**Hand-over after the customer visit**

The customer is a toy brand that sells only online, to parents of children from eight up. They want a gesture-controlled twisting stunt car: palm-sized, on four wheels, obeying the 2.4 GHz hand remote and wrist tilt controller they already sell. Broken toys and wheels are most of their returns.

What it must do:
- Drive, spin on the spot and slide straight sideways. On command it twists itself from a low, flat pose into a nose-up pose and back, and it drives in both.
- Twist within 1.5 s, and stand at least 12 mm taller when raised.
- Reach 0.8 m/s on a hard floor, and play 25 minutes on a charge.
- Clear rug edges 5 mm thick in both poses.

What it must fit:
- Their stock cell: 3.7 V, 220 mAh, a 27 x 17 x 6.5 mm pouch with a two-pin plug. Its protection opens at 2 A. It is unplugged for charging on their USB lead.
- Their mailing carton: flat, at most 195 x 130 x 60 mm. At most 230 g.

What it must survive:
- A child's hand leaning on the roof with 50 N.
- A child twisting it by hand: 0.16 N·m at any angle, without damage.
- A 1 m fall onto a hard floor.

Toy rules EN 71, EN IEC 62115 and ASTM F963 apply. The cell may be reached only with a tool, and its fixings mustn't come loose. Parents should be able to change a wheel with a small cross-head screwdriver.

Volume is 200,000 a year. They aim at US$6.50 ex works for the car with its cell, without controllers.

We have our own toolroom, moulding presses, pad printing, spraying, ultrasonic welding and hand assembly lines. Suppliers nearby do stampings, zinc castings, springs, turned and headed parts, sintering, foam, rubber, blow moulding, circuit boards, motors and packaging.

**Design reasoning**

## What the child's hands and the floor ask

I budget 175 g, but size the drives for 200 g (1.96 N).

- **Roof:** 50 N is 12.5 N a wheel. I double it to 25 N for a hand off to one side.
- **Lifting the nose:** as the twist starts, one front wheel carries half the car, up to 52 mm from the middle. On an axis at 45° that needs 0.98 N x 52 mm x cos 45° = 36 mN·m, before tyre scrub.
- **Supply:** 25 minutes from 220 mAh allows a mean of 0.53 A. All motors together must stay under 2 A.

## Three links, and one slanted axis

The car is a front axle pod, a body and a rear axle pod. The rear pod is fixed. The front pod turns half round on an axis that points forward and 45° down.

| Choice | Taken | Weighed | Why it loses |
|---|---|---|---|
| Sliding sideways | Wheels with slanted free rollers | Four steered wheels | Four more actuators, against the price |
| Twist axis | 45° | Lengthwise | The pod rolls over, but its axle stays at the same height |
| | | 30° | The axle drops 29 x sin 60° = 25 mm, not 29 |
| Motors in a pod | Side by side | End to end | Each moves out about 9 mm: 133 mm wide, over the 130 |
| Holding the pose | Worm | Spur gears only | The motor must hold the car up with current |

The front axle lies 29 mm ahead of its ball joint. At 45°, a half turn puts it 29 mm straight below. The wheelbase shortens from 124 to 99 mm and the height grows from 50 to about 66 mm.

The front wheels have then changed sides and run backwards. Two switches at the ends of travel tell the controller which mix of wheel speeds to use.

## Making the pod turn, not the body

In mid-twist the car stands on three wheels. The pod turns over, rather than the body, only if the mass centre lies well behind the middle. The cell already sits 11.5 mm back, so I add a weight round the rear pod's outer motor: about 3.55 cm³ of sintered steel, 24 g. I estimate that this puts the mass centre 8 mm back. The tipping limit through the twist isn't worked out yet; if 8 mm falls short, the weight must grow. A zinc casting would weigh nearly the same, but the pressed part has one constant section and needs no trimming, which suits the price.

While the car rises, all wheels also push gently forward, 3 mN·m each, to keep it upright.

## Wheels that slide

Each 50 mm wheel has nine rollers at 43°. A roller spans about 36° of its 40° pitch, so there is a slight ripple. Wheels on one diagonal share a hand; without that the car can't slide.

A soft tyre is stretched over a nylon spindle, whose 2.4 mm ball ends sit in blind seats between two plates. No roller can drop out unless three screws are undone. The plates' lobes stay 0.65 mm inside the tread.

## Five motors of one kind

All five are N20 motors, the twist's with a longer shaft: 1.1 mN·m and 0.75 A at stall, 10,000 rpm at work.

| | Wheel | Twist |
|---|---|---|
| Reduction | Three stages of 9:27, 27:1 | Worm 30:1, then 10:30 and 10:36, 324:1 |
| Efficiency, estimated | 0.73 | 0.32 |
| Working torque | 7 mN·m | 38 mN·m |
| At the current limit | 10 mN·m | 78 mN·m |
| Speed | 370 rpm | 185°/s |

Four wheels push with 4 x 7.2 mN·m / 25 mm = 1.2 N, over half the car's weight. The twist's 38 mN·m against 36 is too close to call on an estimated efficiency, which must be measured; scrub comes out of the reserve up to 78.

The axles are 7.9 and 7.7 mm nylon shafts in greased split bores of the pod shells. This saves eight ball bearings, again for the price. With the load at the tread's outer edge, 25 N x 22 mm / 36.6 mm³ gives 15 MPa at the outer journal.

## When a child forces the twist

The worm can't be turned backwards, so without a clutch a strong hand could strip teeth. Four dogs, with flanks at 55° to the shaft, lift a gear against a 7 N spring. Without friction they let go at 7 N x cot 55° x 3.05 mm x 3.6 = 54 mN·m at the neck. Friction and the spring's further squeeze raise that; I take 0.16 N·m as the most that it passes, to be tested.

At either end a lug meets a stop before the clutch can help. There 0.16 N·m is about 16 N on the lug. A hand on one side of the roof can add up to 25 N x 52 mm x cos 45° = 0.92 N·m, about 92 N; lug and stop have yet to be calculated for that.

## Pieces and how they are made

At 200,000 a year nearly everything is moulded.

| Pieces | Material | Process and what it asks |
|---|---|---|
| Body and pod shells, covers, door, wheel plates, hubs, gearbox, lid | ABS | Injection moulded; walls near 1.2 mm, draft from 0.6° |
| Necks, axles, roller spindles, worm wheel, clutch pinion | PA6 | Moulded; room for swelling in damp air |
| Motor pinions, compound gears, worm, clutch gear, twist gear | Acetal | Moulded; gates kept off teeth |
| Roller tyres | TPE | Moulded on a barrelled pin, blown off |
| Clutch shaft | C10C steel | Cold headed, knurled, zinc plated |
| Clutch spring | Stainless 304 | Coiled |
| Counterweight | Sintered steel | Pressed along one axis, blackened |
| Cell pad | Foam | Die cut |
| Board | FR4 | Etched and reflowed |

Polystyrene shells would be cheaper, but they crack in falls. Both pods use the same two shells, so one pair of moulds serves front and rear. Motors, pins, screws, switches, plugs and the door's insert are bought.

## Wires through a turning neck

The twist is only half a turn, so plain wires do. Four run through the front journal, then through a 4.9 mm tube that keeps them off the clutch gear. Each motor's plug measures 4.1 mm across its corners and passes alone. The rear four run through the fixed neck.

Current limits of 0.36 A a wheel motor and 0.51 A for the twist, plus 15 mA for the radio, add up to 1.96 A.

## Building it and mending it

1. Mesh the gear trains, lay them into the pods, thread the plugs through the necks and close the pods.
2. Build the twist drive on the front neck, and screw it into the lower body.
3. Lay in the rear end, screw down and plug in the board, and close the body.
4. Fit the rollers, screw the wheel plates together, and fix each wheel with one screw in its hub.
5. Fit the cell and its door.

A spare wheel must be of the right hand for its corner.

## Check against the brief

| Target | Verdict |
|---|---|
| Drives, spins and slides in both poses | To be tested; the raised slide is held to half speed, and the rear wheels take a smaller share of it so the car doesn't spin |
| Obeys their 2.4 GHz controllers | To be tested |
| Twist in 1.5 s | To be tested: 180 / 185 = 0.97 s at working speed, but tyre scrub slows the start |
| 12 mm taller | Met: about 16 mm |
| 0.8 m/s | Met: 370 rpm on 50 mm is 0.97 m/s |
| 25 minutes | To be tested at a mean of 0.53 A |
| Cell, under 2 A | The cell fits; the buyer must confirm that its plug is a Molex 51005. Current missed: 1.96 A is nominal, and the drivers' 20% spread allows 2.3 A. Sense resistors a fifth larger would mend it, and leave the twist 65 mN·m |
| 5 mm clearance | Met: 6.9 mm flat, about 6.3 mm raised, under the front pod's edge |
| 195 x 130 x 60 mm | Met: 174 x 115 x 50 mm |
| 230 g | Estimated at 175 to 200 g; to be weighed |
| 50 N on the roof | To be tested |
| 0.16 N·m by hand | To be tested |
| 1 m fall; toy rules | To be tested |
| Cell behind a tool, fixings captive | Met: one captive screw |
| Wheel change | Met: one cross-head screw |
| US$6.50 | Not costed; plain bores, one motor type, shared pod shells and the sintered weight serve it |

Weak spots that stay open:

- The roof load puts 25 N x 29 mm = 0.73 N·m across a twist sleeve only 5.6 mm long. Its stress is still to be found, and may call for a longer sleeve.
- At 0.16 N·m the nylon clutch pinion's teeth see 17.8 N / (3 x 0.5 x 0.3) = 40 MPa, close to what damp nylon bears. The 3 mm face must widen.
- A well-greased clutch could slip below the motor's own 78 mN·m. If it then fails to lift the car, it needs a stiffer spring.
- Raised on a slope, the car may still roll over. If it starts upside down, it stays on its back until twisted flat. I have to ask the buyer about both.
- Thirty-six rollers take much hand work, which the costing must include.

design.py (build123d, millimetres) builds the pieces and their assembly, and ends with product, the parts list, where each made piece names the folder of its shop programs. Its other words: bodies: what moves as one, the first standing still; joins: how the copies of a body hold; joints: a tree, each at 0 in the pose drawn; holds_by: the pair that keeps a setting, or hand, or load; stops: copies that meet at the end of a range; couples: gears, screws, belts and cables; followers: pushed along until they touch; rolls: how it runs on the floor; cables: drawn only; order: each copy with the way it comes from, and how far; show: about six seconds of the product at work; along: threaded on before the wire is fixed; yearly: how many are made in a year; spec: the ratings, loads, sizes and flows of such a product; turn: leaves its place by turning; drives: what moves each axis. Part 1 of 2:

FILE: design.py
"""Twisting stunt car on four mecanum wheels. x runs along the axles, the nose points to -y."""

import math
from bisect import bisect
from functools import cache
from itertools import accumulate

from build123d import *


# ---- Layout
AXLE_Z, WHEELBASE, TRACK = 25, 124, 90
BALL_Y, BALL_R = 33, 13  # both necks are balls
NECK_Y = WHEELBASE / 2 - BALL_Y  # from an axle to its ball
TWIST_SLANT, TWIST_RANGE = 45, 180  # the front ball is cut square to the twist axis
WALL, RIB, DRAFT, PLAY = 1.2, 1.1, 0.6, 0.1
SCREW_D, SCREW_L, PILOT, CLEAR, HEAD_ROOM, BOSS = 1.7, 6, 1.3, 1.9, 3.7, 3.9  # tapping screws
PILOT_DEPTH = 5.2
GATE_SINK, GATE_WELL_D, GATE_NOTCH_W = 0.5, 8.2, 2.4  # a well in the axle and a notch in the wheel's boss keep the gates' vestiges off the pod

# ---- Wheel: z points outward from its middle plane
ROLLERS, ROLLER_CIRCLE, ROLLER_SLANT = 9, 20, 43
ROLLER_L, ROLLER_R, ROLLER_END_R, ROLLER_PLAY = 19.2, 5, 4.1, 0.25
SPINDLE_SWELL = 0.1  # more room at each end of a roller, for its nylon spindle grows in damp air
TYRE_BORE, TYRE_WAIST, TYRE_GRIP = 3.35, 4.15, 0.03  # inside radii of the Shore 90 A tyre, at its ends and its middle
SPINDLE_RIB, TRUNNION_D, TRUNNION_AT, SEAT_FLARE = 0.75, 2.4, 10.8, 7  # the hard core, its ball ends, and their seats' lead-in in degrees
PLATE_FACE, PLATE_EDGE_R, PLATE_EDGE_Z = 12.5, 20, 7
LOBE_R, LOBE_INSET, LOBE_BLEND = 3.7, 0.4, 1.5  # the lobes stay 0.65 inside the rollers' tread
HUB_R, HUB_FACE, HUB_FLOOR, HUB_TUBE_R, HUB_TUBE_FACE, SPOKES = 11.6, 9.3, 3.2, 3.5, 7.3, 5
SPOKE = [(2.9, -0.85), (6.35, -0.85), (10.5, -4), (10.8, -2.95), (7.2, -0.2)]  # one side of a forked spoke
DISH_R = 14.3  # the outer plate's bevel round the hub
PLATE_GROOVE = [(0, 3), (0, 10.6), (12.72, 8.8), (14.2, 10.6), (14.35, 3)]  # cores the rim round the cup
RIM_CORES = [(16.9, -15.5, 3.4, 10), (16.6, 6.5, 3.4, 9.3)]  # under and between the lobes: radius, angle, diameter, top
PLATE_PILOT_D, HEX_BOSS_D = 7, 9.6
DOWEL_AT, DOWEL_D, DOWEL_L = (-9.5, 0), 2, 3.5  # it clocks the plates before the trunnions meet their seats
PLATE_GATE_AT, DIMPLE_D = (-11.8, 0), 1.8  # the outer plate's gate, and the inner plate's room for its vestige
WEB_RIBS, WEB_RIB_HIGH = 6, (5.5, 1.5)  # behind the inner plate's web: their height at the boss and at the rim
RECESS_R = 13.7  # in the inner plate, facing the pod's collar
WEB_Z, WEB = -4, 1.1  # where the plates meet
PLATE_CUP = [(0, WEB_Z), (12.55, WEB_Z), (12.72, 8.8), (12.72, 11), (0, 11)]  # radius, z
WEB_WINDOW, WINDOW_TOP = [(-4.8, 2), (-4.8, -2), (-10.2, -9.4), (-15, 0), (-10.2, 9.4)], 2.6  # two in the outer plate's web and cup
PLATE_SCREWS = [(8.3 * math.cos(math.radians(a)), 8.3 * math.sin(math.radians(a))) for a in (0, 120, 240)]
HUB_SEAT = WEB_Z + WEB + 1.4  # under the axle screw's head
HEX_AF, AXLE_SCREW_D, AXLE_SCREW_L = 6.5, 2, 8  # the wheel's hexagon drive and its screw

# ---- Pod: origin on the axle, +y toward the body. Rows: x, fore edge, inner edge, top, fullness fore and inner
WING = [(0, -16.2, 17, 14, 2.2, 2.7), (9, -16, 16.8, 13.8, 2.2, 2.8), (15, -14.8, 15.3, 13.4, 2.2, 3.2), (21, -12.8, 13, 12.9, 2.3, 3.6), (24, -11.2, 11.3, 11.6, 2.3, 3), (26, -9, 9, 9.3, 2.1, 2.3)]
BAND = [(0, -18.4, 9, 14.9, 2.2, 2.2), (4, -18.1, 9, 14.8, 2.2, 2.2), (7, -17.5, 9, 14.5, 2.2, 2.2), (8.8, -15, 8, 12.8, 2.2, 2.2)]
BAND_ROOM = [(0, -17.2, 8, 13.7, 2.2, 2.2), (3.5, -17, 8, 13.6, 2.2, 2.2), (5.8, -16.5, 8, 13.4, 2.2, 2.2), (7.2, -14, 7, 11.6, 2.2, 2.2)]
FUNNEL = [(7, 11, 12.6, 2.3), (13, 11.5, 11.8, 2.3), (20.2, 10.8, 8.6, 2.2)]  # y, half width, top, fullness
PAD = [(11.6, -18), (25.7, -11.3), (25.7, -6), (10.2, -12)]
BELT = [(9, 19.3), (9, 10), (25.7, 5), (25.7, 10.4), (19, 15.2), (13, 18)]
BELT_ROOM = [(12.6, -16.3), (24, -10.9), (24, 10), (18.4, 14.2), (12.6, 16.9)]
PAD_TOP, BELT_TOP, PAD_BLEND = 5.5, 5.2, 0.5
COLLAR = [(25.3, 11.9), (31.7, 13.2)]  # x, radius
DISC_R, DISC_TOP, ISLAND_R = 7.2, 16.7, 11
FIN, FIN_X = [(5.5, 10), (6.3, 15.2), (9.5, 14.3), (13.2, 11.2), (13.3, 10)], 3.6  # the two fins behind the disc, in y, z
POD_SCREWS = [(9.4, 15.3), (-9.4, 15.3), (28.4, -7.4), (-28.4, -7.4)]
SEAT, SPIGOT_D, SPIGOT_H = 2.2, 3.1, 0.8  # under a screw's head; a boss's pilot in the other shell
STUB_W, STUB_H, STUB_END, EAR_W, EAR_T = 4.5, 7.3, 13.2, 6.1, 1.4  # a neck's hexagon stub and its ears

# ---- Wheel drive, along the axle: three stages of 9:27
MOTOR_D, MOTOR_FLATS, MOTOR_L, MOTOR_BOSS_D, MOTOR_BOSS_L, MOTOR_SHAFT_D = 12, 10, 15, 4, 1.1, 1  # N20
TAG_R, TAG_L, TAG_SLOT, TAG_SLOT_TOP = 4.6, 1.5, 2, 8.4  # the N20's solder tags on its end cap, and the slots for them and their leads
WHEEL_SHAFT_L, KNURL_D, KNURL_TEETH, MOTOR_BORE = 4.5, 1.08, 10, 0.98
MODULE, PINION, SPUR, SHIFT, BACKLASH = 0.4, 9, 27, 0.35, 0.08
CENTRES = MODULE * (PINION + SPUR) / 2
PINION_W, SPUR_W, COMPOUND_L, GEAR_PIN_D, GEAR_PIN_L = 3, 2, 6.3, 1, 10
PINION_X, FIRST_X, SECOND_X, OUTPUT_X = 9.1, 9.3, 13.5, 17.6
GEAR_PINS = [(6.8, 0), (11.8, -CENTRES)]
# Ribs that carry one drive: x from and to, y from and to
POD_RIBS = [(6.1, 7.7, -2.15, 2.15), (11.9, 13, -10, -6), (11.1, 12, -8.4, -6.15), (15.85, 17.35, -2, 2), (20.1, 21.2, -20, 5.4), (21.1, 22.5, -8.4, -6), (29.2, 30.8, -5.5, 5.5)]
MOTOR_RIB = (7.6, 8.6, -20, 20)  # on both sides; it runs on into the neck's seat
JOURNALS, JOURNAL_PLAY = [(19.9, 22.4, 8), (28.8, 31.7, 7.8)], 0.12  # from, to, diameter
JOURNAL_SWELL, ROOT_RELIEF = 0.08, 0.04  # the nylon axle grows in damp air: off its journals' diameters, and off the roots of the pinion that it meshes with
AXLE_END, AXLE_CORE_D, AXLE_CORE_END, AXLE_COLLAR_R = TRACK / 2 + WEB_Z - WEB, 5.1, 29.6, 4.7
WEIGHT = [(-16.3, 0), (-15.2, 5), (-12.2, 10), (-8.6, 12.4), (-4.3, 13.3)]  # two arcs of the counterweight in y, z, inside the band's room
WEIGHT_FLAT = CENTRES - MOTOR_FLATS / 2 - 0.2  # where it ends, before the inner motor

# ---- Body: origin in its middle. Rows: y, half width, height, fullness
EGG = [(-31.8, 9, 7, 2.3), (-30, 14, 9.2, 2.5), (-27, 19.2, 10.8, 2.7), (-22, 24.6, 12, 2.8), (-15, 28.3, 12.7, 2.8), (-3, 30.4, 13, 2.7), (8, 30, 13, 2.7), (18, 27, 12.6, 2.6), (25, 21.5, 11.8, 2.5), (29.6, 15.5, 10.8, 2.4)]
BELLY = [(y, w, h + 0.7, n - 0.1) for y, w, h, n in EGG]
CANOPY = [(-33, 7, 10.5, 2), (-28.5, 10, 14.2, 2), (-22, 12, 17, 2), (-11, 14.4, 19.2, 2), (0, 16.2, 19.9, 2), (11, 17, 19.5, 2), (20, 17.8, 18, 2.1), (25.5, 18.2, 17.2, 2.2), (29.6, 15.5, 14.8, 2.1)]
DOOR = [(-7, 19.5, 15.4, 2.6), (0, 21, 17.4, 2.5), (10, 21, 18.1, 2.4), (21, 19.5, 17.2, 2.4), (26, 18, 16.2, 2.3), (29.6, 16.5, 14.8, 2.2)]
DOOR_OUTLINE = [(-16.8, -5.3), (16.8, -5.3), (16.8, 18.5), (10.5, 38), (-10.5, 38), (-16.8, 18.5)]
CANOPY_BASE, TAIL = 5, 29
U_RIB = [(5.1, -22.5), (6.3, -12), (7.9, -1), (8.3, 7), (6.6, 12.3), (0, 14.6)]
U_RIB_W, U_RIB_H = 2.2, 0.6
SPINE, SPINE_H = [(0, 14.6), (4, 14), (6.8, 12), (8.4, 8.5), (9.2, 14), (10.2, 29.4)], 0.35  # one half of the raised panel behind the rib
PANEL = [(-15.3, -1), (-15.3, 6.6), (0, 6.6), (12, 6), (25, 4.2), (25, -1)]  # the raised side panel in y, z
PANEL_H = 0.45
POSTS, POST_D, POST_TOP, POST_SEAT = [(15.3, -29.3), (-15.3, -29.3), (16.8, 25.4), (-16.8, 25.4)], 4.3, 8.4, 1.8
COVER_R = 14.4  # the rear neck cover
COVER_SCREWS, COVER_SEAT = [(0, -4), (0, 13)], 12.8
COVER_WINDOW = [(-4, -31), (4, -31), (5.2, -24), (5.2, -16.6), (3.6, -15), (-3.6, -15), (-5.2, -16.6), (-5.2, -24)]
ROOF_RIB, ROOF_RIB_Y = [(-10, 11.8), (10, 11.8), (7, 14.3), (3.5, 16), (-3.5, 16), (-7, 14.3)], -14.2  # under the canopy, behind the window; in x, z
KEEL = [(-13, 12.82), (-8, 12.96), (-3, 13.02), (8, 13.02), (13, 12.92), (13, 22), (-13.1, 22)]  # a rib that stands the canopy on the roof
TAIL_RIB, TAIL_RIB_X = [(25.95, 0), (TAIL, 0), (TAIL, 14), (20, 14), (25.9, 3)], 7.4  # they take the pull of the rear neck's ears
CELL, CELL_Y = (27, 17, 6.5), 11.5  # lithium pouch 651727
BAY, BAY_TOP = [(-14.2, 2.8), (14.2, 2.8), (14.2, 20.4), (11, 24.9), (-11, 24.9), (-14.2, 20.4)], -2.8
FOAM_SIZE, FOAM_R, FOAM_SQUEEZED = (20, 14, 2), 2, 1.4  # between the cell and the door's ribs
CELL_Z = BAY_TOP - CELL[2]
RIB_Z = CELL_Z - FOAM_SQUEEZED
DOOR_SCREW, DOOR_SEAT, DOOR_FLOOR = (0, 23.2), 12, 1.4  # its place; the insert's face below the parting; the door under its head
DOOR_SCREW_D, DOOR_SCREW_L, INSERT_D, INSERT_L, KEEPER_D, KEEPER_T = 2, 5, 3, 3, 4, 0.5  # ISO 7045 M2, a heat-set insert and a retaining washer
TONGUE, TONGUE_W = [(-5.1, 14.6), (-5.1, 12.4), (-7.1, 12.3), (-7.1, 11.5), (-6.6, 11.2), (-3.9, 11.2), (-3.85, 14.6)], 10  # the door's hook in y and depth
TONGUE_SLOT, DOOR_RIBS = (-5.35, -1.4), [(5.4, 17.3), (17, 17.1)]  # from and to in y; each rib's y and depth
LEAD_PLUG, LEAD_SOCKET, LEAD_MATED = (9.5, 5.9, 3.9), (12.5, 7.4, 5.2), 16  # Molex 51005 on the cell, 51006 on the board's lead
LEAD_Y = 12.5  # where the mated pair lies on the cell
BOARD_Z, BOARD_T, BOARD_SCREWS, BOARD_RESTS = 0.3, 1, [(22.3, 10.5), (-20, 17.8)], [(-9, 3.4), (9, 3.4)]
BOARD_SIDE = [(25.4, 0.6), (25.4, 13), (21.5, 21.5), (19.5, 22.4), (13.4, 22.4), (13.4, 25.6)]
BOARD = BOARD_SIDE + [(-x, y) for x, y in BOARD_SIDE[::-1]]
SWITCH_AT, SWITCH_THROW = (-21.5, 9), 2
SOCKET_Y, SOCKET_PITCH, SOCKET_SIZE, PLUG_SIZE, PLUG_TOP = 3.3, 6, (4, 2.9, 4.25), (3, 2.8, 5), 6.3  # JST SH, two ways at 1.0
SOCKETS = {name: (k - 3) * SOCKET_PITCH for k, name in enumerate(("flat", "twist", "rear right", "rear left", "front right", "front left", "raised"))}
LEAD_AT = (-7.2, 22)  # where the supply's lead is soldered in

# ---- Twist drive: origin in the front ball, z along the twist axis into the body, y down and back
GAP = 0.3  # between the halves of the ball
NECK_JOURNAL_R, SLEEVE_R, SLEEVE_END, NOSE_R = 7, 8.2, -3, 11.2
FLOOR, CASE_TOP, CASE_X, CASE_BACK, CASE_KNEE = 2.6, 20, (-13.4, 14.5), 26.4, 15.5
CASE_FRONT, LID_T, LID_SEAT, RELIEF_X, RELIEF_Z = 8.7, 1.4, 21.9, 12.3, 4.75
TWIST_MODULE, TWIST_PINION, CLUTCH_TEETH, TWIST_TEETH, WORM_TEETH = 0.5, 10, 30, 36, 30
WORM_PITCH_D, WORM_L, WORM_Z = 4.6, 6, 17
CLUTCH_AT = (0, TWIST_MODULE * (TWIST_PINION + TWIST_TEETH) / 2)
WORM_WHEEL_AT = (TWIST_MODULE * (TWIST_PINION + CLUTCH_TEETH) / 2, CLUTCH_AT[1])
WORM_Y = WORM_WHEEL_AT[1] + (MODULE * WORM_TEETH + WORM_PITCH_D) / 2
WORM_WHEEL_Z, WORM_WHEEL_WAIST = (WORM_Z - 1.2, WORM_Z + 1.2), 13
WORM_X = WORM_WHEEL_AT[0] - 3.4
TWIST_MOTOR_X, TWIST_SHAFT_L = 4, 8
GEAR_Z, GEAR_WEB_Z, GEAR_TOP, CAM_R, CAM_TOP = 2.8, 4.4, 5.8, 7.8, 8.4
NECK_SCREWS, KEY_W = [(5.1, 0), (-5.1, 0)], 2.9
NECK_CUP = [(0, 0), (BALL_R - WALL, 0), (11.3, -3.2), (9.8, -6.4), (0, -6.4)]  # radius, z
NECK_HOLLOW = [(0, -11.4), (3, -11), (5.5, -9.6), (5.7, GEAR_WEB_Z), (0, GEAR_WEB_Z)]
WIRE_TUBE, WIRE_TUBE_BORE = 6.7, 4.9  # a plug measures 4.1 across its corners
CLUTCH_Z, CLUTCH_TOP, SPRING_L, CLUTCH_SHAFT_D, CLUTCH_FLANGE_D, CLUTCH_PLAY = 7.6, 10.1, 5.5, 2, 8.4, 0.08
CLUTCH_DOGS, DOG_H, DOG_TOP, DOG_FLANK = 4, 0.5, 0.7, 55  # the flanks' angle to the shaft
SPRING_D, SPRING_WIRE, SPRING_COILS, SPRING_FREE = 4.8, 0.6, 4, 7.4
COLLAR_D, COLLAR_T, CLUTCH_SHAFT_Z = 5, 0.8, (0.7, 19.2)
WORM_PIN_D, WORM_PIN_L, WORM_PIN_Z = 1.5, 16, 4.2
CASE_SCREWS, STRAP_X = [(-11, 11.2), (10, 24.5)], (-5, 0)
POSE_ANGLES, POSE_R, POSE_SIZE, POSE_Z = (157, 23), 10.8, (3.2, 3.8, 2.6), 5.9
POSE_STROKE, POSE_TRAVEL = 0.7, 1  # by the cam, and to the switch's own end
LUG, LUG_W, LUG_CORE = [(8.5, -0.2), (12.2, -0.2), (11.7, -3.4), (10.2, -6.6), (8, -6.6), (8, -3.3), (8.45, -3.3)], 4.4, (10.2, 1.4, -4.4)  # the core's radius, diameter and floor
STOP_R, STOP_Z = 11, -2.9
CHEEK = [(9, -3.5), (10.4, -3.5), (10.9, -1), (10.9, 2.4), (12.2, 4.4), (12.2, 10.4), (9.7, 10.4), (9, 3)]  # it ties the nose to a side wall
CHEEK_TOP, GEAR_ROOM = 5.8, 9.7
FEET, FOOT_Z, FOOT_T, FOOT_W = [(17, -19), (-16.4, -19)], -2.6, 2.1, 5.2  # the gearbox's screws, in the body's frame

FREE_RPM, WORKING_RPM, STALL, STALL_AMPS = 15000, 10000, 1.1, 0.75  # of each motor; the stall torque in mN m
SENSE_VOLTS, WHEEL_SENSE, TWIST_SENSE = 0.2, 0.56, 0.39  # a DRV8833 limits each motor's current to these volts across its sense resistor's ohms
WHEEL_RATIO = (SPUR / PINION) ** 3
TWIST_RATIO = WORM_TEETH * CLUTCH_TEETH / TWIST_PINION * TWIST_TEETH / TWIST_PINION
TWIST = Pos(0, -BALL_Y, 0) * Rot(-TWIST_SLANT, 0, 0)  # the twist drive's frame in the body's


# ---- Shapes that the pieces share
def polar(r, angle):
    return r * math.cos(math.radians(angle)), r * math.sin(math.radians(angle))


def lean(height, draft=DRAFT):
    return abs(height) * math.tan(math.radians(draft))


def peg(at, d, z0, z1, draft=DRAFT):
    """A round boss or core pin, d across at z0, that widens toward z1 by the draft."""
    plane = Plane((*at[:2], z0), x_dir=(1, 0, 0), z_dir=(0, 0, z1 - z0))
    if not draft:
        return Solid.make_cylinder(d / 2, abs(z1 - z0), plane)
    return Solid.make_cone(d / 2, d / 2 + lean(z1 - z0, draft), abs(z1 - z0), plane)


def rod(d, start, end):
    way = Vector(end) - Vector(start)
    return Solid.make_cylinder(d / 2, way.length, Plane(start, z_dir=way))


def ball(r, y=0):
    """A sphere with its poles on x, where no parting line runs over them."""
    return Solid.make_sphere(r, Plane((0, y, 0), x_dir=(0, 0, -1), z_dir=(1, 0, 0)))


def between(low, high):
    """The solid with flat faces between two polygons."""
    sides = [[a, b, d, c] for a, b, c, d in zip(low, low[1:] + low[:1], high, high[1:] + high[:1])]
    return Solid(Shell([Face(Wire.make_polygon(corners)) for corners in (low, high, *sides)])).fix()


def slab(outline, z0, z1, draft=DRAFT):
    """A prism with this outline at z0, that widens toward z1 by the draft."""
    points = [Vector(*p) for p in outline]
    turn = math.copysign(1, sum(a.cross(b).Z for a, b in zip(points, points[1:] + points[:1])))
    normals = [(b - a).cross(Vector(0, 0, turn)).normalized() for a, b in zip(points, points[1:] + points[:1])]
    mitres = [(m + n) / (1 + m.dot(n)) for m, n in zip(normals[-1:] + normals, normals)]
    return between([p + (0, 0, z0) for p in points], [p + m * lean(z1 - z0, draft) + (0, 0, z1) for p, m in zip(points, mitres)])


def block(x0, x1, y0, y1, z0, z1, draft=DRAFT):
    return slab([(x0, y0), (x1, y0), (x1, y1), (x0, y1)], z0, z1, draft)


def across(outline, x0, x1):
    """A prism along x with this outline in y, z."""
    return between([(x0, *p) for p in outline], [(x1, *p) for p in outline])


def gusset(outline, x):
    """A rib across x with this outline in y, z, thicker toward its root."""
    low = min(z for _, z in outline)
    return between(*[[(x + way * (RIB / 2 + lean(z - low)), y, z) for y, z in outline] for way in (-1, 1)])


def arch(x, y0, y1, top, n0, n1, base):
    """A half section across x, from y0 to y1; n is 2 for an ellipse and more for a fuller one. It leaves its base with draft."""
    mid, slope, fine = (y0 + y1) / 2, lean(1, 2.5), []
    for k in range(201):
        c, s = math.cos(k * math.pi / 200), math.sin(k * math.pi / 200) if 0 < k < 200 else 0
        power = 2 / (n1 if c > 0 else n0)
        rise = (top - base) * s**power
        fine.append(Vector(x, mid + (y1 - mid - slope * rise) * math.copysign(abs(c) ** power, c), base + rise))
    run = [0, *accumulate((b - a).length for a, b in zip(fine, fine[1:]))]
    spots = [(bisect(run, s := run[-1] * k / 12) - 1, s) for k in range(1, 12)]
    points = [fine[0], *(fine[i] + (fine[i + 1] - fine[i]) * ((s - run[i]) / (run[i + 1] - run[i])) for i, s in spots), fine[-1]]
    ways = [Vector(0, -slope, way).normalized() * (run[-1] / 12) for way in (1, -1)]
    return Wire([Edge.make_spline(points, ways, parameters=list(range(13)), scale=False), Edge.make_line(fine[-1], fine[0])])


def even(rows, count=19):
    """Rows at even steps, on curves that pass through the given ones and never overshoot them."""
    steps = [math.dist(a[:4], b[:4]) for a, b in zip(rows, rows[1:])]
    rates = [[(v - u) / h for u, v in zip(a, b)] for a, b, h in zip(rows, rows[1:], steps)]
    slopes = [rates[0], *([2 * p * q / (p + q) if p * q > 0 else 0 for p, q in zip(a, b)] for a, b in zip(rates, rates[1:])), rates[-1]]
    out = []
    for i in range(count):
        s, k = i * sum(steps) / (count - 1), 0
        while k < len(steps) - 1 and s > steps[k]:
            s, k = s - steps[k], k + 1
        t, h = s / steps[k], steps[k]
        out.append([(1 + 2 * t) * (1 - t) ** 2 * a + t * (1 - t) ** 2 * h * p + t * t * (3 - 2 * t) * b + t * t * (t - 1) * h * q
                    for a, b, p, q in zip(rows[k], rows[k + 1], slopes[k], slopes[k + 1])])
    return out


def hull(rows, grow=0, base=0):
    """A smooth half body along x through the rows, standing on z = base, its skin moved outward by grow."""
    rows = even(rows)
    near = [(rows[max(k - 1, 0)], rows[min(k + 1, len(rows) - 1)]) for k in range(len(rows))]
    grown = [(r[0], *(r[i] + way * grow * min(math.hypot(1, (b[i] - a[i]) / (b[0] - a[0])), 2.4) for i, way in ((1, -1), (2, 1), (3, 1))), *r[4:])
             for r, (a, b) in zip(rows, near)]
    return Solid.make_loft([arch(*r, base) for r in grown])


def hull_y(rows, grow=0, base=0):
    return hull([(y, -w, w, top, n, n) for y, w, top, n in rows], grow, base).rotate(Axis.Z, 90)


def both_ways(rows):
    return [(-r[0], *r[1:]) for r in rows[:0:-1]] + rows


def paired(solids):
    """Features of one wheel drive, and of the other, which is turned half round."""
    return [s.rotate(Axis.Z, a) for s in solids for a in (0, 180)]


def paired_x(solid):
    return [solid, solid.mirror(Plane.YZ)]


def teeth(module, count, backlash=BACKLASH, shift=None, relief=0):
    """An involute gear's outline, a tooth on +x. Pinions are shifted out and their wheels in; the long teeth keep two in mesh when the bearings' play opens the centres."""
    shift = shift if shift is not None else SHIFT if count < 17 else -SHIFT
    pitch, angle = module * count / 2, math.radians(20)
    addendum, dedendum = (0.95, 1.25) if count < 17 else (1.1, 1.2) if shift else (1, 1.2)
    base, root, tip = pitch * math.cos(angle), pitch + module * (shift - dedendum) - relief, pitch + module * (shift + addendum)
    involute = lambda r: math.tan(a := math.acos(min(base / r, 1))) - a
    half = lambda r: math.degrees((module * (math.pi / 2 + 2 * shift * math.tan(angle)) - backlash / 2) / (2 * pitch) + involute(pitch) - involute(r))
    foot, edges = max(base, root), []
    for at in (k * 360 / count for k in range(count)):
        for way in (-1, 1):
            edges.append(Edge.make_three_point_arc(*(polar(r, at + way * half(r)) for r in (foot, (foot + tip) / 2, tip))))
            if foot > root:
                edges.append(Edge.make_line(*(polar(r, at + way * half(r)) for r in (root, foot))))
        edges.append(Edge.make_three_point_arc(*(polar(tip, at + way * half(tip)) for way in (-1, 0, 1))))
        edges.append(Edge.make_three_point_arc(*(polar(root, at + a) for a in (half(root), 180 / count, 360 / count - half(root)))))
    return Face(Wire(edges))


def turned(*profile):
    """A solid of revolution about z from points (radius, z)."""
    return Solid.revolve(Face(Wire.make_polygon([(r, 0, z) for r, z in profile])), 360, Axis.Z)


# ---- Wheel
def roller_seat(k, hand=1):
    return Rot(0, 0, k * 360 / ROLLERS) * Pos(ROLLER_CIRCLE, 0, 0) * Rot(hand * ROLLER_SLANT, 0, 0)


def round_the_wheel(solid):
    return [solid.rotate(Axis.Z, k * 360 / ROLLERS) for k in range(ROLLERS)]


@cache
def make_roller():
    """The soft tyre. It is stretched over its spindle, whose barrel keeps it there."""
    end = ROLLER_L / 2
    with BuildPart() as roller:
        with BuildSketch(Plane.XZ) as profile:
            with BuildLine():
                ThreePointArc((ROLLER_END_R, -end), (ROLLER_R, 0), (ROLLER_END_R, end))
                ThreePointArc((TYRE_BORE, -end), (TYRE_WAIST, 0), (TYRE_BORE, end))
                for z in (end, -end):
                    Line((TYRE_BORE, z), (ROLLER_END_R, z))
            make_face()
            fillet(profile.vertices().group_by(Axis.X)[-1], 0.3)
        revolve(axis=Axis.Z)
    return roller.part


@cache
def make_roller_spindle():
    """Four ribs and two end discs carry the tyre; ball trunnions take its load and its thrust."""
    end, r, half = ROLLER_L / 2, TRUNNION_D / 2, SPINDLE_RIB / 2
    disc = [(0, end - SPINDLE_RIB - 0.1), (ROLLER_R, end - SPINDLE_RIB + 0.05), (ROLLER_R, end + 1), (0, end + 1)]
    with BuildPart() as barrel:
        with BuildSketch(Plane.XZ):
            with BuildLine():
                rim = ThreePointArc((TYRE_BORE + TYRE_GRIP, -end), (TYRE_WAIST + TYRE_GRIP, 0), (TYRE_BORE + TYRE_GRIP, end))
                for way in (1, -1):
                    Polyline(rim @ (way > 0), (r, way * (end + 0.06)), (r, way * TRUNNION_AT))
                    TangentArc((r, way * TRUNNION_AT), (0, way * (TRUNNION_AT + r)), tangent=(0, way))
                Line((0, TRUNNION_AT + r), (0, -TRUNNION_AT - r))
            make_face()
        revolve(axis=Axis.Z)
    with BuildPart() as pocket:
        with BuildSketch(Plane.XY.offset(-end)):
            Polygon((half + lean(ROLLER_R), half), (ROLLER_R, half), (ROLLER_R, ROLLER_R), (half, ROLLER_R), align=None)
        extrude(amount=ROLLER_L)
        add([turned(*((x, way * z) for x, z in disc)) for way in (1, -1)], mode=Mode.SUBTRACT)
        add(peg((0, 0), 2 * ROLLER_R - 0.5, -end, end, 0), mode=Mode.INTERSECT)
    with BuildPart() as spindle:
        add(barrel.part)
        add(paired(paired_x(pocket.part)), mode=Mode.SUBTRACT)
    return spindle.part


@cache
def roller_room(grow=0):
    """What one roller needs of a plate, open toward the wheel's middle."""
    end, r = ROLLER_L / 2 + SPINDLE_SWELL + ROLLER_PLAY + grow, ROLLER_R + ROLLER_PLAY + grow
    with BuildPart() as room:
        for z, wide in ((0, r + 0.15), (end, r - 0.45)):
            with BuildSketch(Plane.XY.offset(z)):
                with BuildLine():
                    ThreePointArc((-wide, 0), (0, wide), (wide, 0))
                    Polyline((wide, 0), (wide, -6), (-wide, -6), (-wide, 0))
                make_face()
        loft(ruled=True)
    return room.part.solid().moved(roller_seat(0))


def trunnion_seat(k):
    """A ball seat that flares along the pull, which leads the trunnion in; the other plate shuts the spindle in."""
    r, deep = TRUNNION_D / 2 + PLAY, 4
    lip = polar(r, SEAT_FLARE)
    with BuildPart() as seat:
        with BuildSketch(Plane.XZ):
            with BuildLine():
                ThreePointArc((0, r), polar(r, 45), lip)
                Polyline(lip, (lip[0] + lean(deep, SEAT_FLARE), lip[1] - deep), (0, lip[1] - deep), (0, r))
            make_face()
        revolve(axis=Axis.Z)
        add(rod(2 * r - 0.04, (0, 0, 0), (Rot(ROLLER_SLANT, 0, 0) * Pos(0, 0, -2)).position))
    return seat.part.solid().translate((roller_seat(0) * Pos(0, 0, TRUNNION_AT + SPINDLE_SWELL)).position).rotate(Axis.Z, k * 360 / ROLLERS)


@cache
def lobe():
    """The cap over a roller's end, with a tail that runs into the plate's face."""
    tip = (roller_seat(0) * Pos(-LOBE_INSET, 0, PLATE_EDGE_Z / math.cos(math.radians(ROLLER_SLANT)))).position
    tail = Vector(*polar(14.2, math.degrees(math.atan2(tip.Y, tip.X)) + 3), PLATE_FACE - 3.5)
    with BuildPart() as cap:
        with BuildSketch(Plane.XZ):
            with BuildLine():
                ThreePointArc((0, -LOBE_R), polar(LOBE_R, -45), (LOBE_R, 0))
                TangentArc((LOBE_R, 0), (3, (tail - tip).length), tangent=(0, 1))
                Polyline((3, (tail - tip).length), (0, (tail - tip).length), (0, -LOBE_R))
            make_face()
        revolve(axis=Axis.Z)
    way = tail - tip
    return cap.part.solid().moved(Plane(tip, x_dir=way.cross(way.cross(Vector(0, 0, 1))), z_dir=way).location)


@cache
def lobed_ring():
    """The rim that both plates share."""
    with BuildPart() as ring:
        with BuildSketch(Plane.XZ):
            with BuildLine():
                crown = ThreePointArc((15, PLATE_FACE), (18.2, 10.6), (PLATE_EDGE_R, PLATE_EDGE_Z))
                foot = JernArc(crown @ 1, crown % 1, crown.radius, -55) @ 1
                Polyline(foot, (0, foot.Y), (0, PLATE_FACE), (15, PLATE_FACE))
            make_face()
        revolve(axis=Axis.Z)
        add(round_the_wheel(lobe()))
        fillet(ring.edges(Select.NEW), LOBE_BLEND)
        split(bisect_by=Plane.XY.offset(PLATE_EDGE_Z))
        add(round_the_wheel(lobe().split(Plane.XY.offset(PLATE_EDGE_Z), Keep.BOTTOM)))
        add(round_the_wheel(roller_room()), mode=Mode.SUBTRACT)
        add([trunnion_seat(k) for k in range(ROLLERS)], mode=Mode.SUBTRACT)
        for r, angle, d, top in RIM_CORES:
            add(round_the_wheel(peg(polar(r, angle), d, top, 3, 2)), mode=Mode.SUBTRACT)
    return ring.part


@cache
def make_outer_plate_a():
    bore, top, deep = HUB_R + PLAY, WEB_Z + WEB, WEB_Z - WEB + SCREW_L + 0.6
    with BuildPart() as plate:
        add(lobed_ring())
        add(turned(*PLATE_GROOVE), mode=Mode.SUBTRACT)
        add(turned(*PLATE_CUP))
        with BuildSketch(Plane.XZ):  # the dish
            Polygon((0, top), (bore - 0.15, top), (bore, HUB_FACE), (DISH_R, PLATE_FACE), (0, PLATE_FACE + 1), align=None)
        revolve(axis=Axis.Z, mode=Mode.SUBTRACT)
        add([peg(at, BOSS - 0.3, deep + 0.9, top) for at in PLATE_SCREWS])
        add([peg(at, PILOT, deep, WEB_Z) for at in PLATE_SCREWS], mode=Mode.SUBTRACT)
        with PolarLocations(0, 2, 120, 240):
            add(slab(WEB_WINDOW, WINDOW_TOP, WEB_Z), mode=Mode.SUBTRACT)
        add([peg((0, 0), PLATE_PILOT_D + PLAY, top, WEB_Z), peg(DOWEL_AT, DOWEL_D + PLAY, top, WEB_Z)], mode=Mode.SUBTRACT)
    return plate.part


@cache
def make_outer_plate_b():
    return mirror(make_outer_plate_a(), Plane.XZ)


def hexagon(flats):
    return [polar(flats / math.sqrt(3), 60 * k) for k in range(6)]


def spigot(at, d, root, tip, lead=0.3):
    """A locating peg, d across at its root, with a lead-in at its tip."""
    r, shoulder = d / 2 - lean(tip - root), tip - math.copysign(lead, tip - root)
    return turned((0, root), (d / 2, root), (r, shoulder), (r - lead, tip), (0, tip)).translate(at)


@cache
def make_inner_plate_a():
    """Its show face is +z; in the wheel it lies turned over."""
    floor, mouth, corner = -WEB_Z + WEB, TRACK / 2 - COLLAR[1][0] - 0.3, (HEX_AF + 0.12) / math.sqrt(3)
    ends = list(zip((HEX_BOSS_D / 2 - 0.3, RECESS_R + 0.1), WEB_RIB_HIGH))
    rib = gusset([*((r, -floor - high) for r, high in ends), *((r, -floor) for r, _ in ends[::-1])], 0).mirror(Plane.XY)
    with BuildPart() as plate:
        add(lobed_ring())
        add(turned((0, -WEB_Z), (14.5, -WEB_Z), (14.6, PLATE_EDGE_Z + 0.3), (0, PLATE_EDGE_Z + 0.3)))
        add(turned((0, floor), (RECESS_R - 0.15, floor), (RECESS_R, PLATE_FACE - 0.4), (RECESS_R + 0.4, PLATE_FACE), (RECESS_R + 0.4, 13), (0, 13)), mode=Mode.SUBTRACT)
        add([peg((0, 0), HEX_BOSS_D, mouth, floor), spigot((0, 0), PLATE_PILOT_D, -WEB_Z, -WEB_Z - WEB), spigot(DOWEL_AT, DOWEL_D, -WEB_Z, -WEB_Z - DOWEL_L, 0.5)])
        with PolarLocations(0, WEB_RIBS):
            add(rib)
        add(slab(hexagon(HEX_AF + 0.12), floor, mouth), mode=Mode.SUBTRACT)
        add(turned((0, mouth - 0.6), (corner - 0.6, mouth - 0.6), (corner + 0.05, mouth + 0.05), (0, mouth + 0.05)), mode=Mode.SUBTRACT)
        add(block(-GATE_NOTCH_W / 2, GATE_NOTCH_W / 2, 0, HEX_BOSS_D, mouth - GATE_SINK, mouth), mode=Mode.SUBTRACT)
        add(peg(PLATE_GATE_AT, DIMPLE_D, GATE_SINK - WEB_Z, -WEB_Z), mode=Mode.SUBTRACT)
        with BuildSketch():
            Circle(AXLE_SCREW_D / 2 + PLAY)
            with Locations(*PLATE_SCREWS):
                Circle(CLEAR / 2)
        extrude(amount=floor, mode=Mode.SUBTRACT)
    return plate.part


@cache
def make_inner_plate_b():
    return mirror(make_inner_plate_a(), Plane.XZ)


@cache
def make_hub():
    foot, floor, ring, tube = WEB_Z + WEB, HUB_FLOOR + 1, HUB_R - 1, HUB_TUBE_R - 1.05
    spoke = slab(SPOKE + [(x, -y) for x, y in SPOKE[::-1]], HUB_FACE, HUB_FLOOR + 0.5)
    with BuildPart() as hub:
        with BuildSketch(Plane.XZ):
            Polygon((1.1, foot), (HUB_TUBE_R - 0.1, foot), (HUB_TUBE_R, HUB_FLOOR), (HUB_R - 0.1, HUB_FLOOR), (HUB_R, HUB_FACE), (ring, HUB_FACE), (ring - 0.1, floor),
                    (HUB_TUBE_R + 0.1, floor), (HUB_TUBE_R, HUB_FACE), (tube + 0.05, HUB_FACE), (tube - 0.15, HUB_SEAT), (1.1, HUB_SEAT), align=None)
        revolve(axis=Axis.Z)
        with PolarLocations(0, SPOKES):
            add(spoke)
        add(turned((0, HUB_TUBE_FACE), (HUB_TUBE_R + 0.3, HUB_TUBE_FACE), (ring + 0.2, HUB_FACE), (ring + 0.2, 10), (0, 10)), mode=Mode.SUBTRACT)  # dished
    return hub.part


# ---- Pod
@cache
def pod_skin():
    (x0, r0), (x1, r1) = COLLAR
    with BuildPart() as collar:
        add(turned((0, x0), (r0, x0), (r1, x1 - 0.6), (r1 - 0.6, x1 + 0.1), (0, x1 + 0.1)).rotate(Axis.Y, 90))
        add(block(x0 + 0.3, x1 - lean(15), -15, 15, 15, -1), mode=Mode.INTERSECT)
    with BuildPart() as skin:
        add(hull(both_ways(WING), base=-0.5))
        add(hull(both_ways(BAND), base=-0.7))
        add(hull_y(FUNNEL, base=-0.9))
        with BuildSketch(Plane.XZ):  # the island and its disc
            with BuildLine():
                ThreePointArc((ISLAND_R, 9), (10.3, 13.2), (DISC_R + 0.1, 15.2))
                Line((DISC_R + 0.1, 15.2), (DISC_R, 15.8))
                TangentArc((0, DISC_TOP), (DISC_R, 15.8), tangent=(1, 0))
                Polyline((0, DISC_TOP), (0, 9), (ISLAND_R, 9))
            make_face()
        revolve(axis=Axis.Z)
        add([across(FIN, x - WALL / 2, x + WALL / 2) for x in (FIN_X, -FIN_X)])
        for outline, top in ((PAD, PAD_TOP), (BELT, BELT_TOP)):
            with BuildPart(mode=Mode.PRIVATE) as pad:
                add(slab(outline, top, -0.3, 1.5))
                fillet(pad.edges().group_by(Axis.Z)[-1], PAD_BLEND)
            add(paired_x(pad.part))
        add(paired([collar.part]))
        split(bisect_by=Plane.XY)
    return skin.part


def stub(y0, y1, play=0):
    """A neck's hexagon stub along y."""
    w, h = STUB_W + play, STUB_H + play
    corners = [(w, -4.5), (w + 0.1, 0), (w, 4.5), (0, h), (-w, 4.5), (-w - 0.1, 0), (-w, -4.5), (0, -h)]
    return between([(x, y0, z) for x, z in corners], [(x, y1, z) for x, z in corners])


def motor_outline(play=0):
    with BuildSketch() as outline:
        Circle(MOTOR_D / 2 + play)
        Rectangle(MOTOR_FLATS + 2 * play, MOTOR_D + 1, mode=Mode.INTERSECT)
    return outline.face()


def pod_shell(bosses):
    """A half shell above the parting, with the ribs that carry both drives."""
    (x0, r0), (x1, r1) = COLLAR
    with BuildPart() as collar:
        add(turned((0, 24), (7.3, 24), (7.6, x0 + WALL), (r0 - WALL, x0 + WALL + 0.2), (r1 - WALL, x1 - 0.6), (0, x1 - 0.6)).rotate(Axis.Y, 90))
        add(block(20, x1 - WALL - lean(15), -15, 15, 15, -0.6), mode=Mode.INTERSECT)
    with BuildPart() as room:
        add(hull(both_ways(WING), -RIB, -1))
        add(hull(both_ways(BAND_ROOM), 0, -1.2))
        add(paired_x(slab(BELT_ROOM, BELT_TOP - WALL, -0.8)))
        add(paired([collar.part]))
        add(turned((0, 8), (9.3, 8), (9.1, 12.5), (6, 14.7), (0, DISC_TOP - WALL)))
        add(paired([block(*rib, 0, 16) for rib in POD_RIBS]) + paired_x(block(*MOTOR_RIB, 0, 16)), mode=Mode.SUBTRACT)
        add([block(-8, 8, STUB_END + EAR_T + PLAY, 22, 0, 16), *bosses], mode=Mode.SUBTRACT)
    seats = [rod(MOTOR_BOSS_D + 0.05, (-9, CENTRES, 0), (9, CENTRES, 0))]
    seats += [rod(GEAR_PIN_D + 0.02, (x - 0.05, y, 0), (x + GEAR_PIN_L + 0.05, y, 0)) for x, y in GEAR_PINS]
    seats += [rod(d + JOURNAL_PLAY, (a, 0, 0), (b + 1, 0, 0)) for a, b, d in JOURNALS]
    seats += paired_x(block(MOTOR_RIB[0] - 0.5, MOTOR_RIB[1] + 0.5, CENTRES - TAG_SLOT / 2, CENTRES + TAG_SLOT / 2, TAG_SLOT_TOP, 0))
    with BuildPart() as shell:
        add(pod_skin())
        add(room.part, mode=Mode.SUBTRACT)
        add(paired(seats), mode=Mode.SUBTRACT)
        add([ball(BALL_R + 0.05, NECK_Y), stub(STUB_END, NECK_Y, 0.04)], mode=Mode.SUBTRACT)
    return shell.part


@cache
def make_pod_top():
    with BuildPart() as shell:
        ties = [block(x, math.copysign(31, x), y - 1.6, y + 2.1, 0, 16) for x, y in POD_SCREWS[2:]]
        add(pod_shell([*(peg(at, BOSS, 0, 16) for at in POD_SCREWS), *ties]))
        add([peg(at, SPIGOT_D - 0.1, -SPIGOT_H + 0.05, 0) for at in POD_SCREWS])
        add([peg(at, PILOT, SCREW_L - SEAT + 0.55, -SPIGOT_H) for at in POD_SCREWS], mode=Mode.SUBTRACT)
    return shell.part


def screw_wells(places, seat, depth):
    return [peg(at, HEAD_ROOM, seat, depth) for at in places]


@cache
def make_pod_bottom():
    with BuildPart() as shell:
        add(pod_shell([peg(at, HEAD_ROOM + 2, 0, 16) for at in POD_SCREWS]))
        add(screw_wells(POD_SCREWS, SEAT, 16) + [peg(at, SPIGOT_D + PLAY, SPIGOT_H, 0) for at in POD_SCREWS], mode=Mode.SUBTRACT)
        add([peg(at, CLEAR, 0, SEAT, 0) for at in POD_SCREWS], mode=Mode.SUBTRACT)
    return mirror(shell.part, Plane.XY)


@cache
def make_counterweight():
    """It rings the rear pod's outer motor, and the band's two halves shut it in; in the pod's frame.
    The twisting car stands on three wheels, and turns its pod over rather than its body only while its centre of mass lies well behind the middle."""
    with BuildPart() as weight:
        with BuildSketch(Plane.YZ):
            with BuildLine():
                ThreePointArc(*WEIGHT[:3])
                ThreePointArc(*WEIGHT[2:])
                Polyline(WEIGHT[-1], (WEIGHT_FLAT, WEIGHT[-1][1]), (WEIGHT_FLAT, 0))
                mirror(about=Plane.XZ)
            make_face()
            with Locations((-CENTRES, 0)):
                add(motor_outline(PLAY), mode=Mode.SUBTRACT)
        extrude(amount=BAND_ROOM[2][0], both=True)
    return weight.part


# ---- Wheel drive
def motor_bore(length):
    """The shaft's knurl bites into it; it has a lead-in at z = 0."""
    r = MOTOR_BORE / 2
    return turned((0, 0), (r + 0.2, 0), (r, 0.3), (r, length), (0, length))


@cache
def make_pinion():
    with BuildPart() as pinion:
        with BuildSketch():
            add(teeth(MODULE, PINION))
        extrude(amount=PINION_W)
        add(motor_bore(PINION_W), mode=Mode.SUBTRACT)
    return pinion.part


@cache
def make_compound_gear():
    bore = (GEAR_PIN_D + PLAY) / 2
    with BuildPart() as gear:
        for count, length, relief in ((SPUR, SPUR_W, 0), (PINION, COMPOUND_L, ROOT_RELIEF)):
            with BuildSketch():
                add(teeth(MODULE, count, relief=relief))
            extrude(amount=length)
        add(peg((0, 0), 3, -0.25, 0))
        add(turned((0, -0.25), (bore + 0.25, -0.25), (bore, 0), (bore, COMPOUND_L), (0, COMPOUND_L)), mode=Mode.SUBTRACT)
    return gear.part


@cache
def make_axle():
    """The last gear and its hollow shaft; z is the pod's x. The hexagon is as wide as the journal, so that it has no neck."""
    (a0, a1, big), (b0, b1, small) = [(a, b, d - JOURNAL_SWELL) for a, b, d in JOURNALS]
    tip = HEX_AF / 2
    with BuildPart() as axle:
        with BuildSketch(Plane.XY.offset(OUTPUT_X)):
            add(teeth(MODULE, SPUR))
        extrude(amount=SPUR_W)
        with BuildSketch(Plane.XZ):
            Polygon((0, OUTPUT_X), (AXLE_COLLAR_R, OUTPUT_X), (AXLE_COLLAR_R, a0), (big / 2, a0), (big / 2 - lean(a1 - a0), a1), (small / 2, b0), (small / 2 - lean(b1 - b0), b1), (0, b1), align=None)
        revolve(axis=Axis.Z)
        add(slab(hexagon(HEX_AF), AXLE_END, b1))
        add(turned((tip - 0.3, AXLE_END + 0.1), (tip + 0.7, AXLE_END - 0.9), (tip + 0.7, AXLE_END + 0.1)), mode=Mode.SUBTRACT)
        add([peg((0, 0), AXLE_CORE_D, AXLE_CORE_END, OUTPUT_X), peg((0, 0), 0.74 * AXLE_SCREW_D, AXLE_CORE_END, AXLE_END)], mode=Mode.SUBTRACT)
        add(peg((0, 0), GATE_WELL_D, OUTPUT_X + GATE_SINK, OUTPUT_X), mode=Mode.SUBTRACT)
    return axle.part


# ---- Necks
def ears(y):
    """They stand behind a shell's wall and keep the stub in."""
    return paired_x(between(*[[(x, y + a, b * h) for a, b in ((0, -1), (EAR_T, -1), (EAR_T, 1), (0, 1))] for x, h in ((3, 3.5), (EAR_W, 3.4))]))


def wire_way(y0, y1, high0, high1, grow=0):
    return between(*[[(x * (w + grow), y, z * (h + grow)) for x, z in ((1, -1), (1, 1), (-1, 1), (-1, -1))] for y, w, h in ((y0, 2.5, high0), (y1, 2.3, high1))])


IN_TWIST = Rot(TWIST_SLANT, 0, 0) * Pos(0, -NECK_Y, 0)  # the pod's frame in the twist drive's


def neck_way(grow=0):
    """It slants from the stub's end into the foot of the journal, and passes the motors' plugs one after the other."""
    return wire_way(-17, -2, 2.2, 1.9, grow).translate((0, 0, -9.7))


@cache
def make_front_neck():
    """The pod's half of the ball, with the hollow journal."""
    journal = NECK_JOURNAL_R
    with BuildPart() as neck:
        add(ball(BALL_R))
        add([s.moved(IN_TWIST) for s in (stub(STUB_END, NECK_Y - 8), *ears(STUB_END))])
        split(bisect_by=Plane.XY, keep=Keep.BOTTOM)
        add(turned(*NECK_CUP), mode=Mode.SUBTRACT)
        with BuildSketch(Plane.XZ):  # thrust shoulder, journal and lead-in
            Polygon((0, -7), (SLEEVE_R + 0.1, -7), (SLEEVE_R, SLEEVE_END - PLAY), (journal, SLEEVE_END - PLAY),
                    (journal - 0.08, GEAR_WEB_Z - 0.4), (journal - 0.4, GEAR_WEB_Z), (0, GEAR_WEB_Z), align=None)
        revolve(axis=Axis.Z)
        with BuildPart(mode=Mode.SUBTRACT):
            add(turned(*NECK_HOLLOW))
            add([peg(at, BOSS - 0.3, GEAR_WEB_Z, -12) for at in NECK_SCREWS], mode=Mode.SUBTRACT)
        add([peg(at, PILOT, GEAR_WEB_Z - PILOT_DEPTH, GEAR_WEB_Z) for at in NECK_SCREWS], mode=Mode.SUBTRACT)
        add(block(-(KEY_W + PLAY) / 2, (KEY_W + PLAY) / 2, -SLEEVE_R, SLEEVE_R, GEAR_Z - 0.2, GEAR_WEB_Z), mode=Mode.SUBTRACT)  # keyways
        add(Solid.extrude(Face(Wire.make_polygon([(x, -LUG_W / 2, z) for x, z in LUG])), (0, LUG_W, 0)))  # the travel lug
        add(peg((LUG_CORE[0], 0), *LUG_CORE[1:], 0), mode=Mode.SUBTRACT)
        add(neck_way(), mode=Mode.SUBTRACT)
    return neck.part


REAR_TUBE_END = WHEELBASE / 2 - TAIL + WALL + PLAY + EAR_T  # in the pod's frame


@cache
def make_rear_neck():
    """It ties the rear pod to the body; in the pod's frame."""
    with BuildPart() as neck:
        add(stub(STUB_END, REAR_TUBE_END))
        add(ears(STUB_END) + ears(REAR_TUBE_END - EAR_T))
        add([wire_way(end, (STUB_END + REAR_TUBE_END) / 2, 4.7, 4.5) for end in (STUB_END, REAR_TUBE_END)], mode=Mode.SUBTRACT)
    return neck.part


@cache
def make_neck_cover():
    """The rear ball, trapped between the body's tail and the pod's socket; z points to the pod."""
    foot = TAIL - BALL_Y + 0.05
    with BuildPart() as cover:
        with BuildSketch(Plane.XZ):
            with BuildLine():
                ThreePointArc((COVER_R, foot), (13.5, 2.6), polar(BALL_R, 40))
                ThreePointArc(polar(BALL_R, 40), polar(BALL_R, 46), polar(BALL_R, 52))
                Polyline(polar(BALL_R, 52), (7.7, 10.24), (7.72, 8.9), (9.1, 7.5))
                ThreePointArc((9.1, 7.5), (12.35, 2.25), (COVER_R - WALL, foot))
                Line((COVER_R - WALL, foot), (COVER_R, foot))
            make_face()
        revolve(axis=Axis.Z)
    return cover.part

# ---- Body
@cache
def egg(side, grow=0, base=-0.5):
    """The upper (1) or lower (-1) half of the body, standing upward."""
    return hull_y(EGG if side > 0 else BELLY, grow, base)


def behind(y):
    """All behind the tail's drafted face."""
    return across([(y + lean(5), -5), (y - lean(30), 30), (60, 30), (60, -5)], -50, 50)


def ahead(side, z):
    """All on the pod's side of a plane square to the twist axis, for a half that stands upward."""
    front = block(-60, 60, -60, 60, z, -40, 0).moved(TWIST)
    return front if side > 0 else front.mirror(Plane.XY)


def body_skin(side):
    with BuildPart() as panel:
        add(egg(side, PANEL_H, -0.3))
        add(across([(y + lean(z) * (1 if y < 0 else -1), z) for y, z in PANEL], -40, 40), mode=Mode.INTERSECT)
    with BuildPart() as skin:
        add(egg(side))
        add(panel.part)
        add(behind(TAIL), mode=Mode.SUBTRACT)
    return skin.part


def body_room(side):
    with BuildPart() as room:
        add(egg(side, -WALL, -1))
        add([behind(TAIL - WALL), *paired_x(gusset(TAIL_RIB, TAIL_RIB_X))], mode=Mode.SUBTRACT)
    return room.part


def tail_notch():
    return stub(TAIL - WALL - EAR_T - 0.15, TAIL + 1, 0.04)


def in_body(y, z):
    """A point (y, z) of the twist drive's frame, in the body's."""
    at = (TWIST * Pos(0, y, z)).position
    return at.Y, at.Z


@cache
def make_body_top():
    corner = in_body(CASE_FRONT - 0.03, CASE_TOP + LID_T + 0.03)
    clamp = [(corner[0] + y, corner[1] + z) for y, z in ((-2, -0.8), (-0.8, -0.8), (0, 0), (2.6, -2.6), (3.6, -2.6), (3.7, 7), (-2.1, 7))]
    with BuildPart() as room:
        add(body_room(1))
        add(ball(BALL_R - WALL, -BALL_Y))
        add([peg(at, POST_D - 0.3, -1, 14) for at in POSTS] + [peg(at, BOSS + 2.2, COVER_SEAT - 1.5, 15) for at in COVER_SCREWS], mode=Mode.SUBTRACT)
        add([gusset(clamp, x) for x in (-7, 7)], mode=Mode.SUBTRACT)  # they hold the gearbox down
    with BuildPart() as shell:
        add(body_skin(1))
        add(between(*[[(x, ROOF_RIB_Y + way * (RIB / 2 + lean(16 - z)), z) for x, z in ROOF_RIB] for way in (-1, 1)]))
        for at in POSTS:
            add(turned((0, -0.2), (POST_D / 2 + 0.05, -0.2), (POST_D / 2 - 0.1, POST_TOP - 0.7), (POST_D / 2 - 0.3, POST_TOP - 0.2), (POST_D / 2 - 0.8, POST_TOP), (0, POST_TOP)).translate(at))
        split(bisect_by=Plane.XY)
        add(room.part, mode=Mode.SUBTRACT)
        add([ahead(1, GAP), slab(COVER_WINDOW, 16, 9), tail_notch()], mode=Mode.SUBTRACT)
        add([peg(at, SPIGOT_D - 0.1, -SPIGOT_H + 0.05, 0) for at in POSTS])
        add([peg(at, PILOT - 0.04, POST_TOP - WALL, -SPIGOT_H) for at in POSTS], mode=Mode.SUBTRACT)
        add([peg(at, BOSS + 0.2, COVER_SEAT, 16) for at in COVER_SCREWS] + [peg(at, CLEAR, 10, COVER_SEAT, 0) for at in COVER_SCREWS], mode=Mode.SUBTRACT)
    return shell.part


def nose_outline(z0, z1, play=0):
    """The gearbox's nose, which fills the chin's notch."""
    side = NOSE_R - PLAY + play
    return [peg((0, 0), 2 * (NOSE_R + play), z0, z1), peg(CLUTCH_AT, 5.2 + 2 * play, z0, z1), block(-side, side, 0, CHEEK[5][1] + play, z0, z1, 0)]


CASE_UNDER = GAP + WALL + 0.03  # it lies against the chin's wall
CASE_SOLE = -in_body(CASE_KNEE, CASE_UNDER)[1]  # the gearbox's level underside, below the parting


@cache
def make_body_bottom():
    """Built standing upward and mirrored."""
    heel = in_body(CASE_BACK, CASE_BACK - CASE_KNEE + CASE_UNDER)[0] + 0.08
    saddle = [(-24, CASE_SOLE + 0.02), (heel, CASE_SOLE + 0.02), (heel + 4, CASE_SOLE - 4), (heel + 5, CASE_SOLE - 4), (heel + 5.2, 16), (-24, 16)]
    with BuildPart() as room:
        add(body_room(-1))
        add(block(-RELIEF_X - PLAY, RELIEF_X + PLAY, -BALL_Y, -28, 2, -0.6))
        add(ahead(-1, GAP + WALL), mode=Mode.SUBTRACT)
        add([peg(at, HEAD_ROOM + 1.8, 0, 15) for at in POSTS] + [peg(at, BOSS, 0, 15) for at in BOARD_SCREWS], mode=Mode.SUBTRACT)
        add(slab([(x + math.copysign(WALL, x), y + math.copysign(WALL, y - CELL_Y)) for x, y in BAY], -BAY_TOP - RIB, 16), mode=Mode.SUBTRACT)
        add([peg(at, BOSS, -FOOT_Z, 15) for at in FEET], mode=Mode.SUBTRACT)
        add([gusset(saddle, x) for x in (-9, 9)], mode=Mode.SUBTRACT)
    with BuildPart() as bay:
        add(slab(BAY, -BAY_TOP, 20))
        add(peg(DOOR_SCREW, 2 * INSERT_D, DOOR_SEAT, 0), mode=Mode.SUBTRACT)  # the boss also stops the cell; the leads' slack lies beside it
    with BuildPart() as shell:
        add(body_skin(-1))
        add([ball(BALL_R, -BALL_Y), *(peg(at, HEAD_ROOM + 1.9, high, -0.2) for at, high in zip(POSTS, (3.3, 3.3, 7.6, 7.6)))])
        split(bisect_by=Plane.XY)
        add([room.part, ahead(-1, GAP)], mode=Mode.SUBTRACT)
        add([s.moved(TWIST).mirror(Plane.XY) for s in nose_outline(0, 6, 0.05)] + [tail_notch(), bay.part], mode=Mode.SUBTRACT)
        add([peg(at, BOSS, -BOARD_Z, 0, 0) for at in BOARD_SCREWS] + [peg(at, 1.6, -BOARD_Z, -BAY_TOP - 0.5, 1) for at in BOARD_RESTS])
        add(screw_wells(POSTS, POST_SEAT, 16) + [peg(at, SPIGOT_D + PLAY, SPIGOT_H, 0) for at in POSTS], mode=Mode.SUBTRACT)
        add([peg(at, CLEAR, 0, POST_SEAT, 0) for at in POSTS], mode=Mode.SUBTRACT)
        add([peg(at, PILOT - 0.06, 7.6, -BOARD_Z) for at in BOARD_SCREWS], mode=Mode.SUBTRACT)
        add([peg(at, PILOT - 0.04, 8, -FOOT_Z) for at in FEET], mode=Mode.SUBTRACT)
        add([peg(DOOR_SCREW, INSERT_D, DOOR_SEAT - INSERT_L, DOOR_SEAT, 0), peg(DOOR_SCREW, INSERT_D - 0.6, -BAY_TOP, DOOR_SEAT)], mode=Mode.SUBTRACT)
        add([peg(DOOR_SCREW, 2 * INSERT_D + 0.9, DOOR_SEAT, 16), *bottom_windows()], mode=Mode.SUBTRACT)
    return mirror(shell.part, Plane.XY)


def bottom_windows(grow=0):
    """For the socket on the board's lead, the switch's slider and the door's tongue."""
    sizes = [(LEAD_AT, LEAD_SOCKET[1] / 2 + 0.2, LEAD_SOCKET[2] / 2 + 0.2, -BAY_TOP + grow), (SWITCH_AT, 1, 1 + SWITCH_THROW / 2, 14),
             ((0, sum(TONGUE_SLOT) / 2), TONGUE_W / 2 + 0.2, (TONGUE_SLOT[1] - TONGUE_SLOT[0]) / 2, 14)]
    return [block(x - w - grow, x + w + grow, y - d - grow, y + d + grow, top, -1) for (x, y), w, d, top in sizes]


@cache
def hump(rows, grow=0):
    return hull_y(rows, grow, CANOPY_BASE - (grow < 0))


@cache
def u_rib():
    path = [(x, y) for x, y in U_RIB] + [(-x, y) for x, y in U_RIB[-2::-1]]
    line = Edge.make_spline([Vector(*p) for p in path])
    edges = [[line @ (k / 24) + (line % (k / 24)).cross(Vector(0, 0, way * U_RIB_W / 2)) for k in range(25)] for way in (1, -1)]
    with BuildPart() as rib:
        with BuildSketch(Plane.XY.offset(14.2)):
            with BuildLine():
                for points in edges:
                    Spline(points)
                for end in (0, -1):
                    Line(edges[0][end], edges[1][end])
            make_face()
        extrude(amount=10)
        add(hump(tuple(CANOPY), U_RIB_H), mode=Mode.INTERSECT)
    return rib.part


@cache
def make_top_cover():
    """The canopy, and the dome over the twist joint."""
    with BuildPart() as spine:
        add(slab(SPINE + [(-x, y) for x, y in SPINE[:0:-1]], 21, 12.8))
        add(hump(tuple(CANOPY), SPINE_H), mode=Mode.INTERSECT)
    with BuildPart() as room:
        add(hump(tuple(CANOPY), -WALL))
        add(ball(BALL_R - WALL, -BALL_Y))
        add([behind(TAIL - WALL), gusset(KEEL, 0), *(peg(at, BOSS, COVER_SEAT, 22) for at in COVER_SCREWS)], mode=Mode.SUBTRACT)
    with BuildPart() as cover:
        add(hump(tuple(CANOPY)))
        add([ball(BALL_R, -BALL_Y), spine.part])
        add(u_rib())
        add([behind(TAIL), ahead(1, GAP), block(-30, 30, -50, 0, 0.05, -20, 0)], mode=Mode.SUBTRACT)
        add(egg(1, 0.08), mode=Mode.SUBTRACT)
        add([room.part, *(peg(at, POST_D + 0.1, POST_TOP + PLAY, 0) for at in POSTS[2:])], mode=Mode.SUBTRACT)
        add([peg(at, BOSS - 0.02, COVER_SEAT, 14.5, 0) for at in COVER_SCREWS])
        add([peg(at, PILOT, COVER_SEAT + PILOT_DEPTH, COVER_SEAT) for at in COVER_SCREWS], mode=Mode.SUBTRACT)
    return cover.part


def door_dome(inset):
    with BuildPart() as dome:
        with BuildSketch(Plane.XY.offset(CANOPY_BASE + 1)) as plan:
            Polygon(*DOOR_OUTLINE, align=None)
            if inset:
                offset(amount=-inset)
            fillet(plan.vertices().sort_by(Axis.Y)[:4], 7 - inset)
        extrude(amount=14, taper=1.5)
        add(hump(tuple(DOOR), -inset), mode=Mode.INTERSECT)
    return dome.part
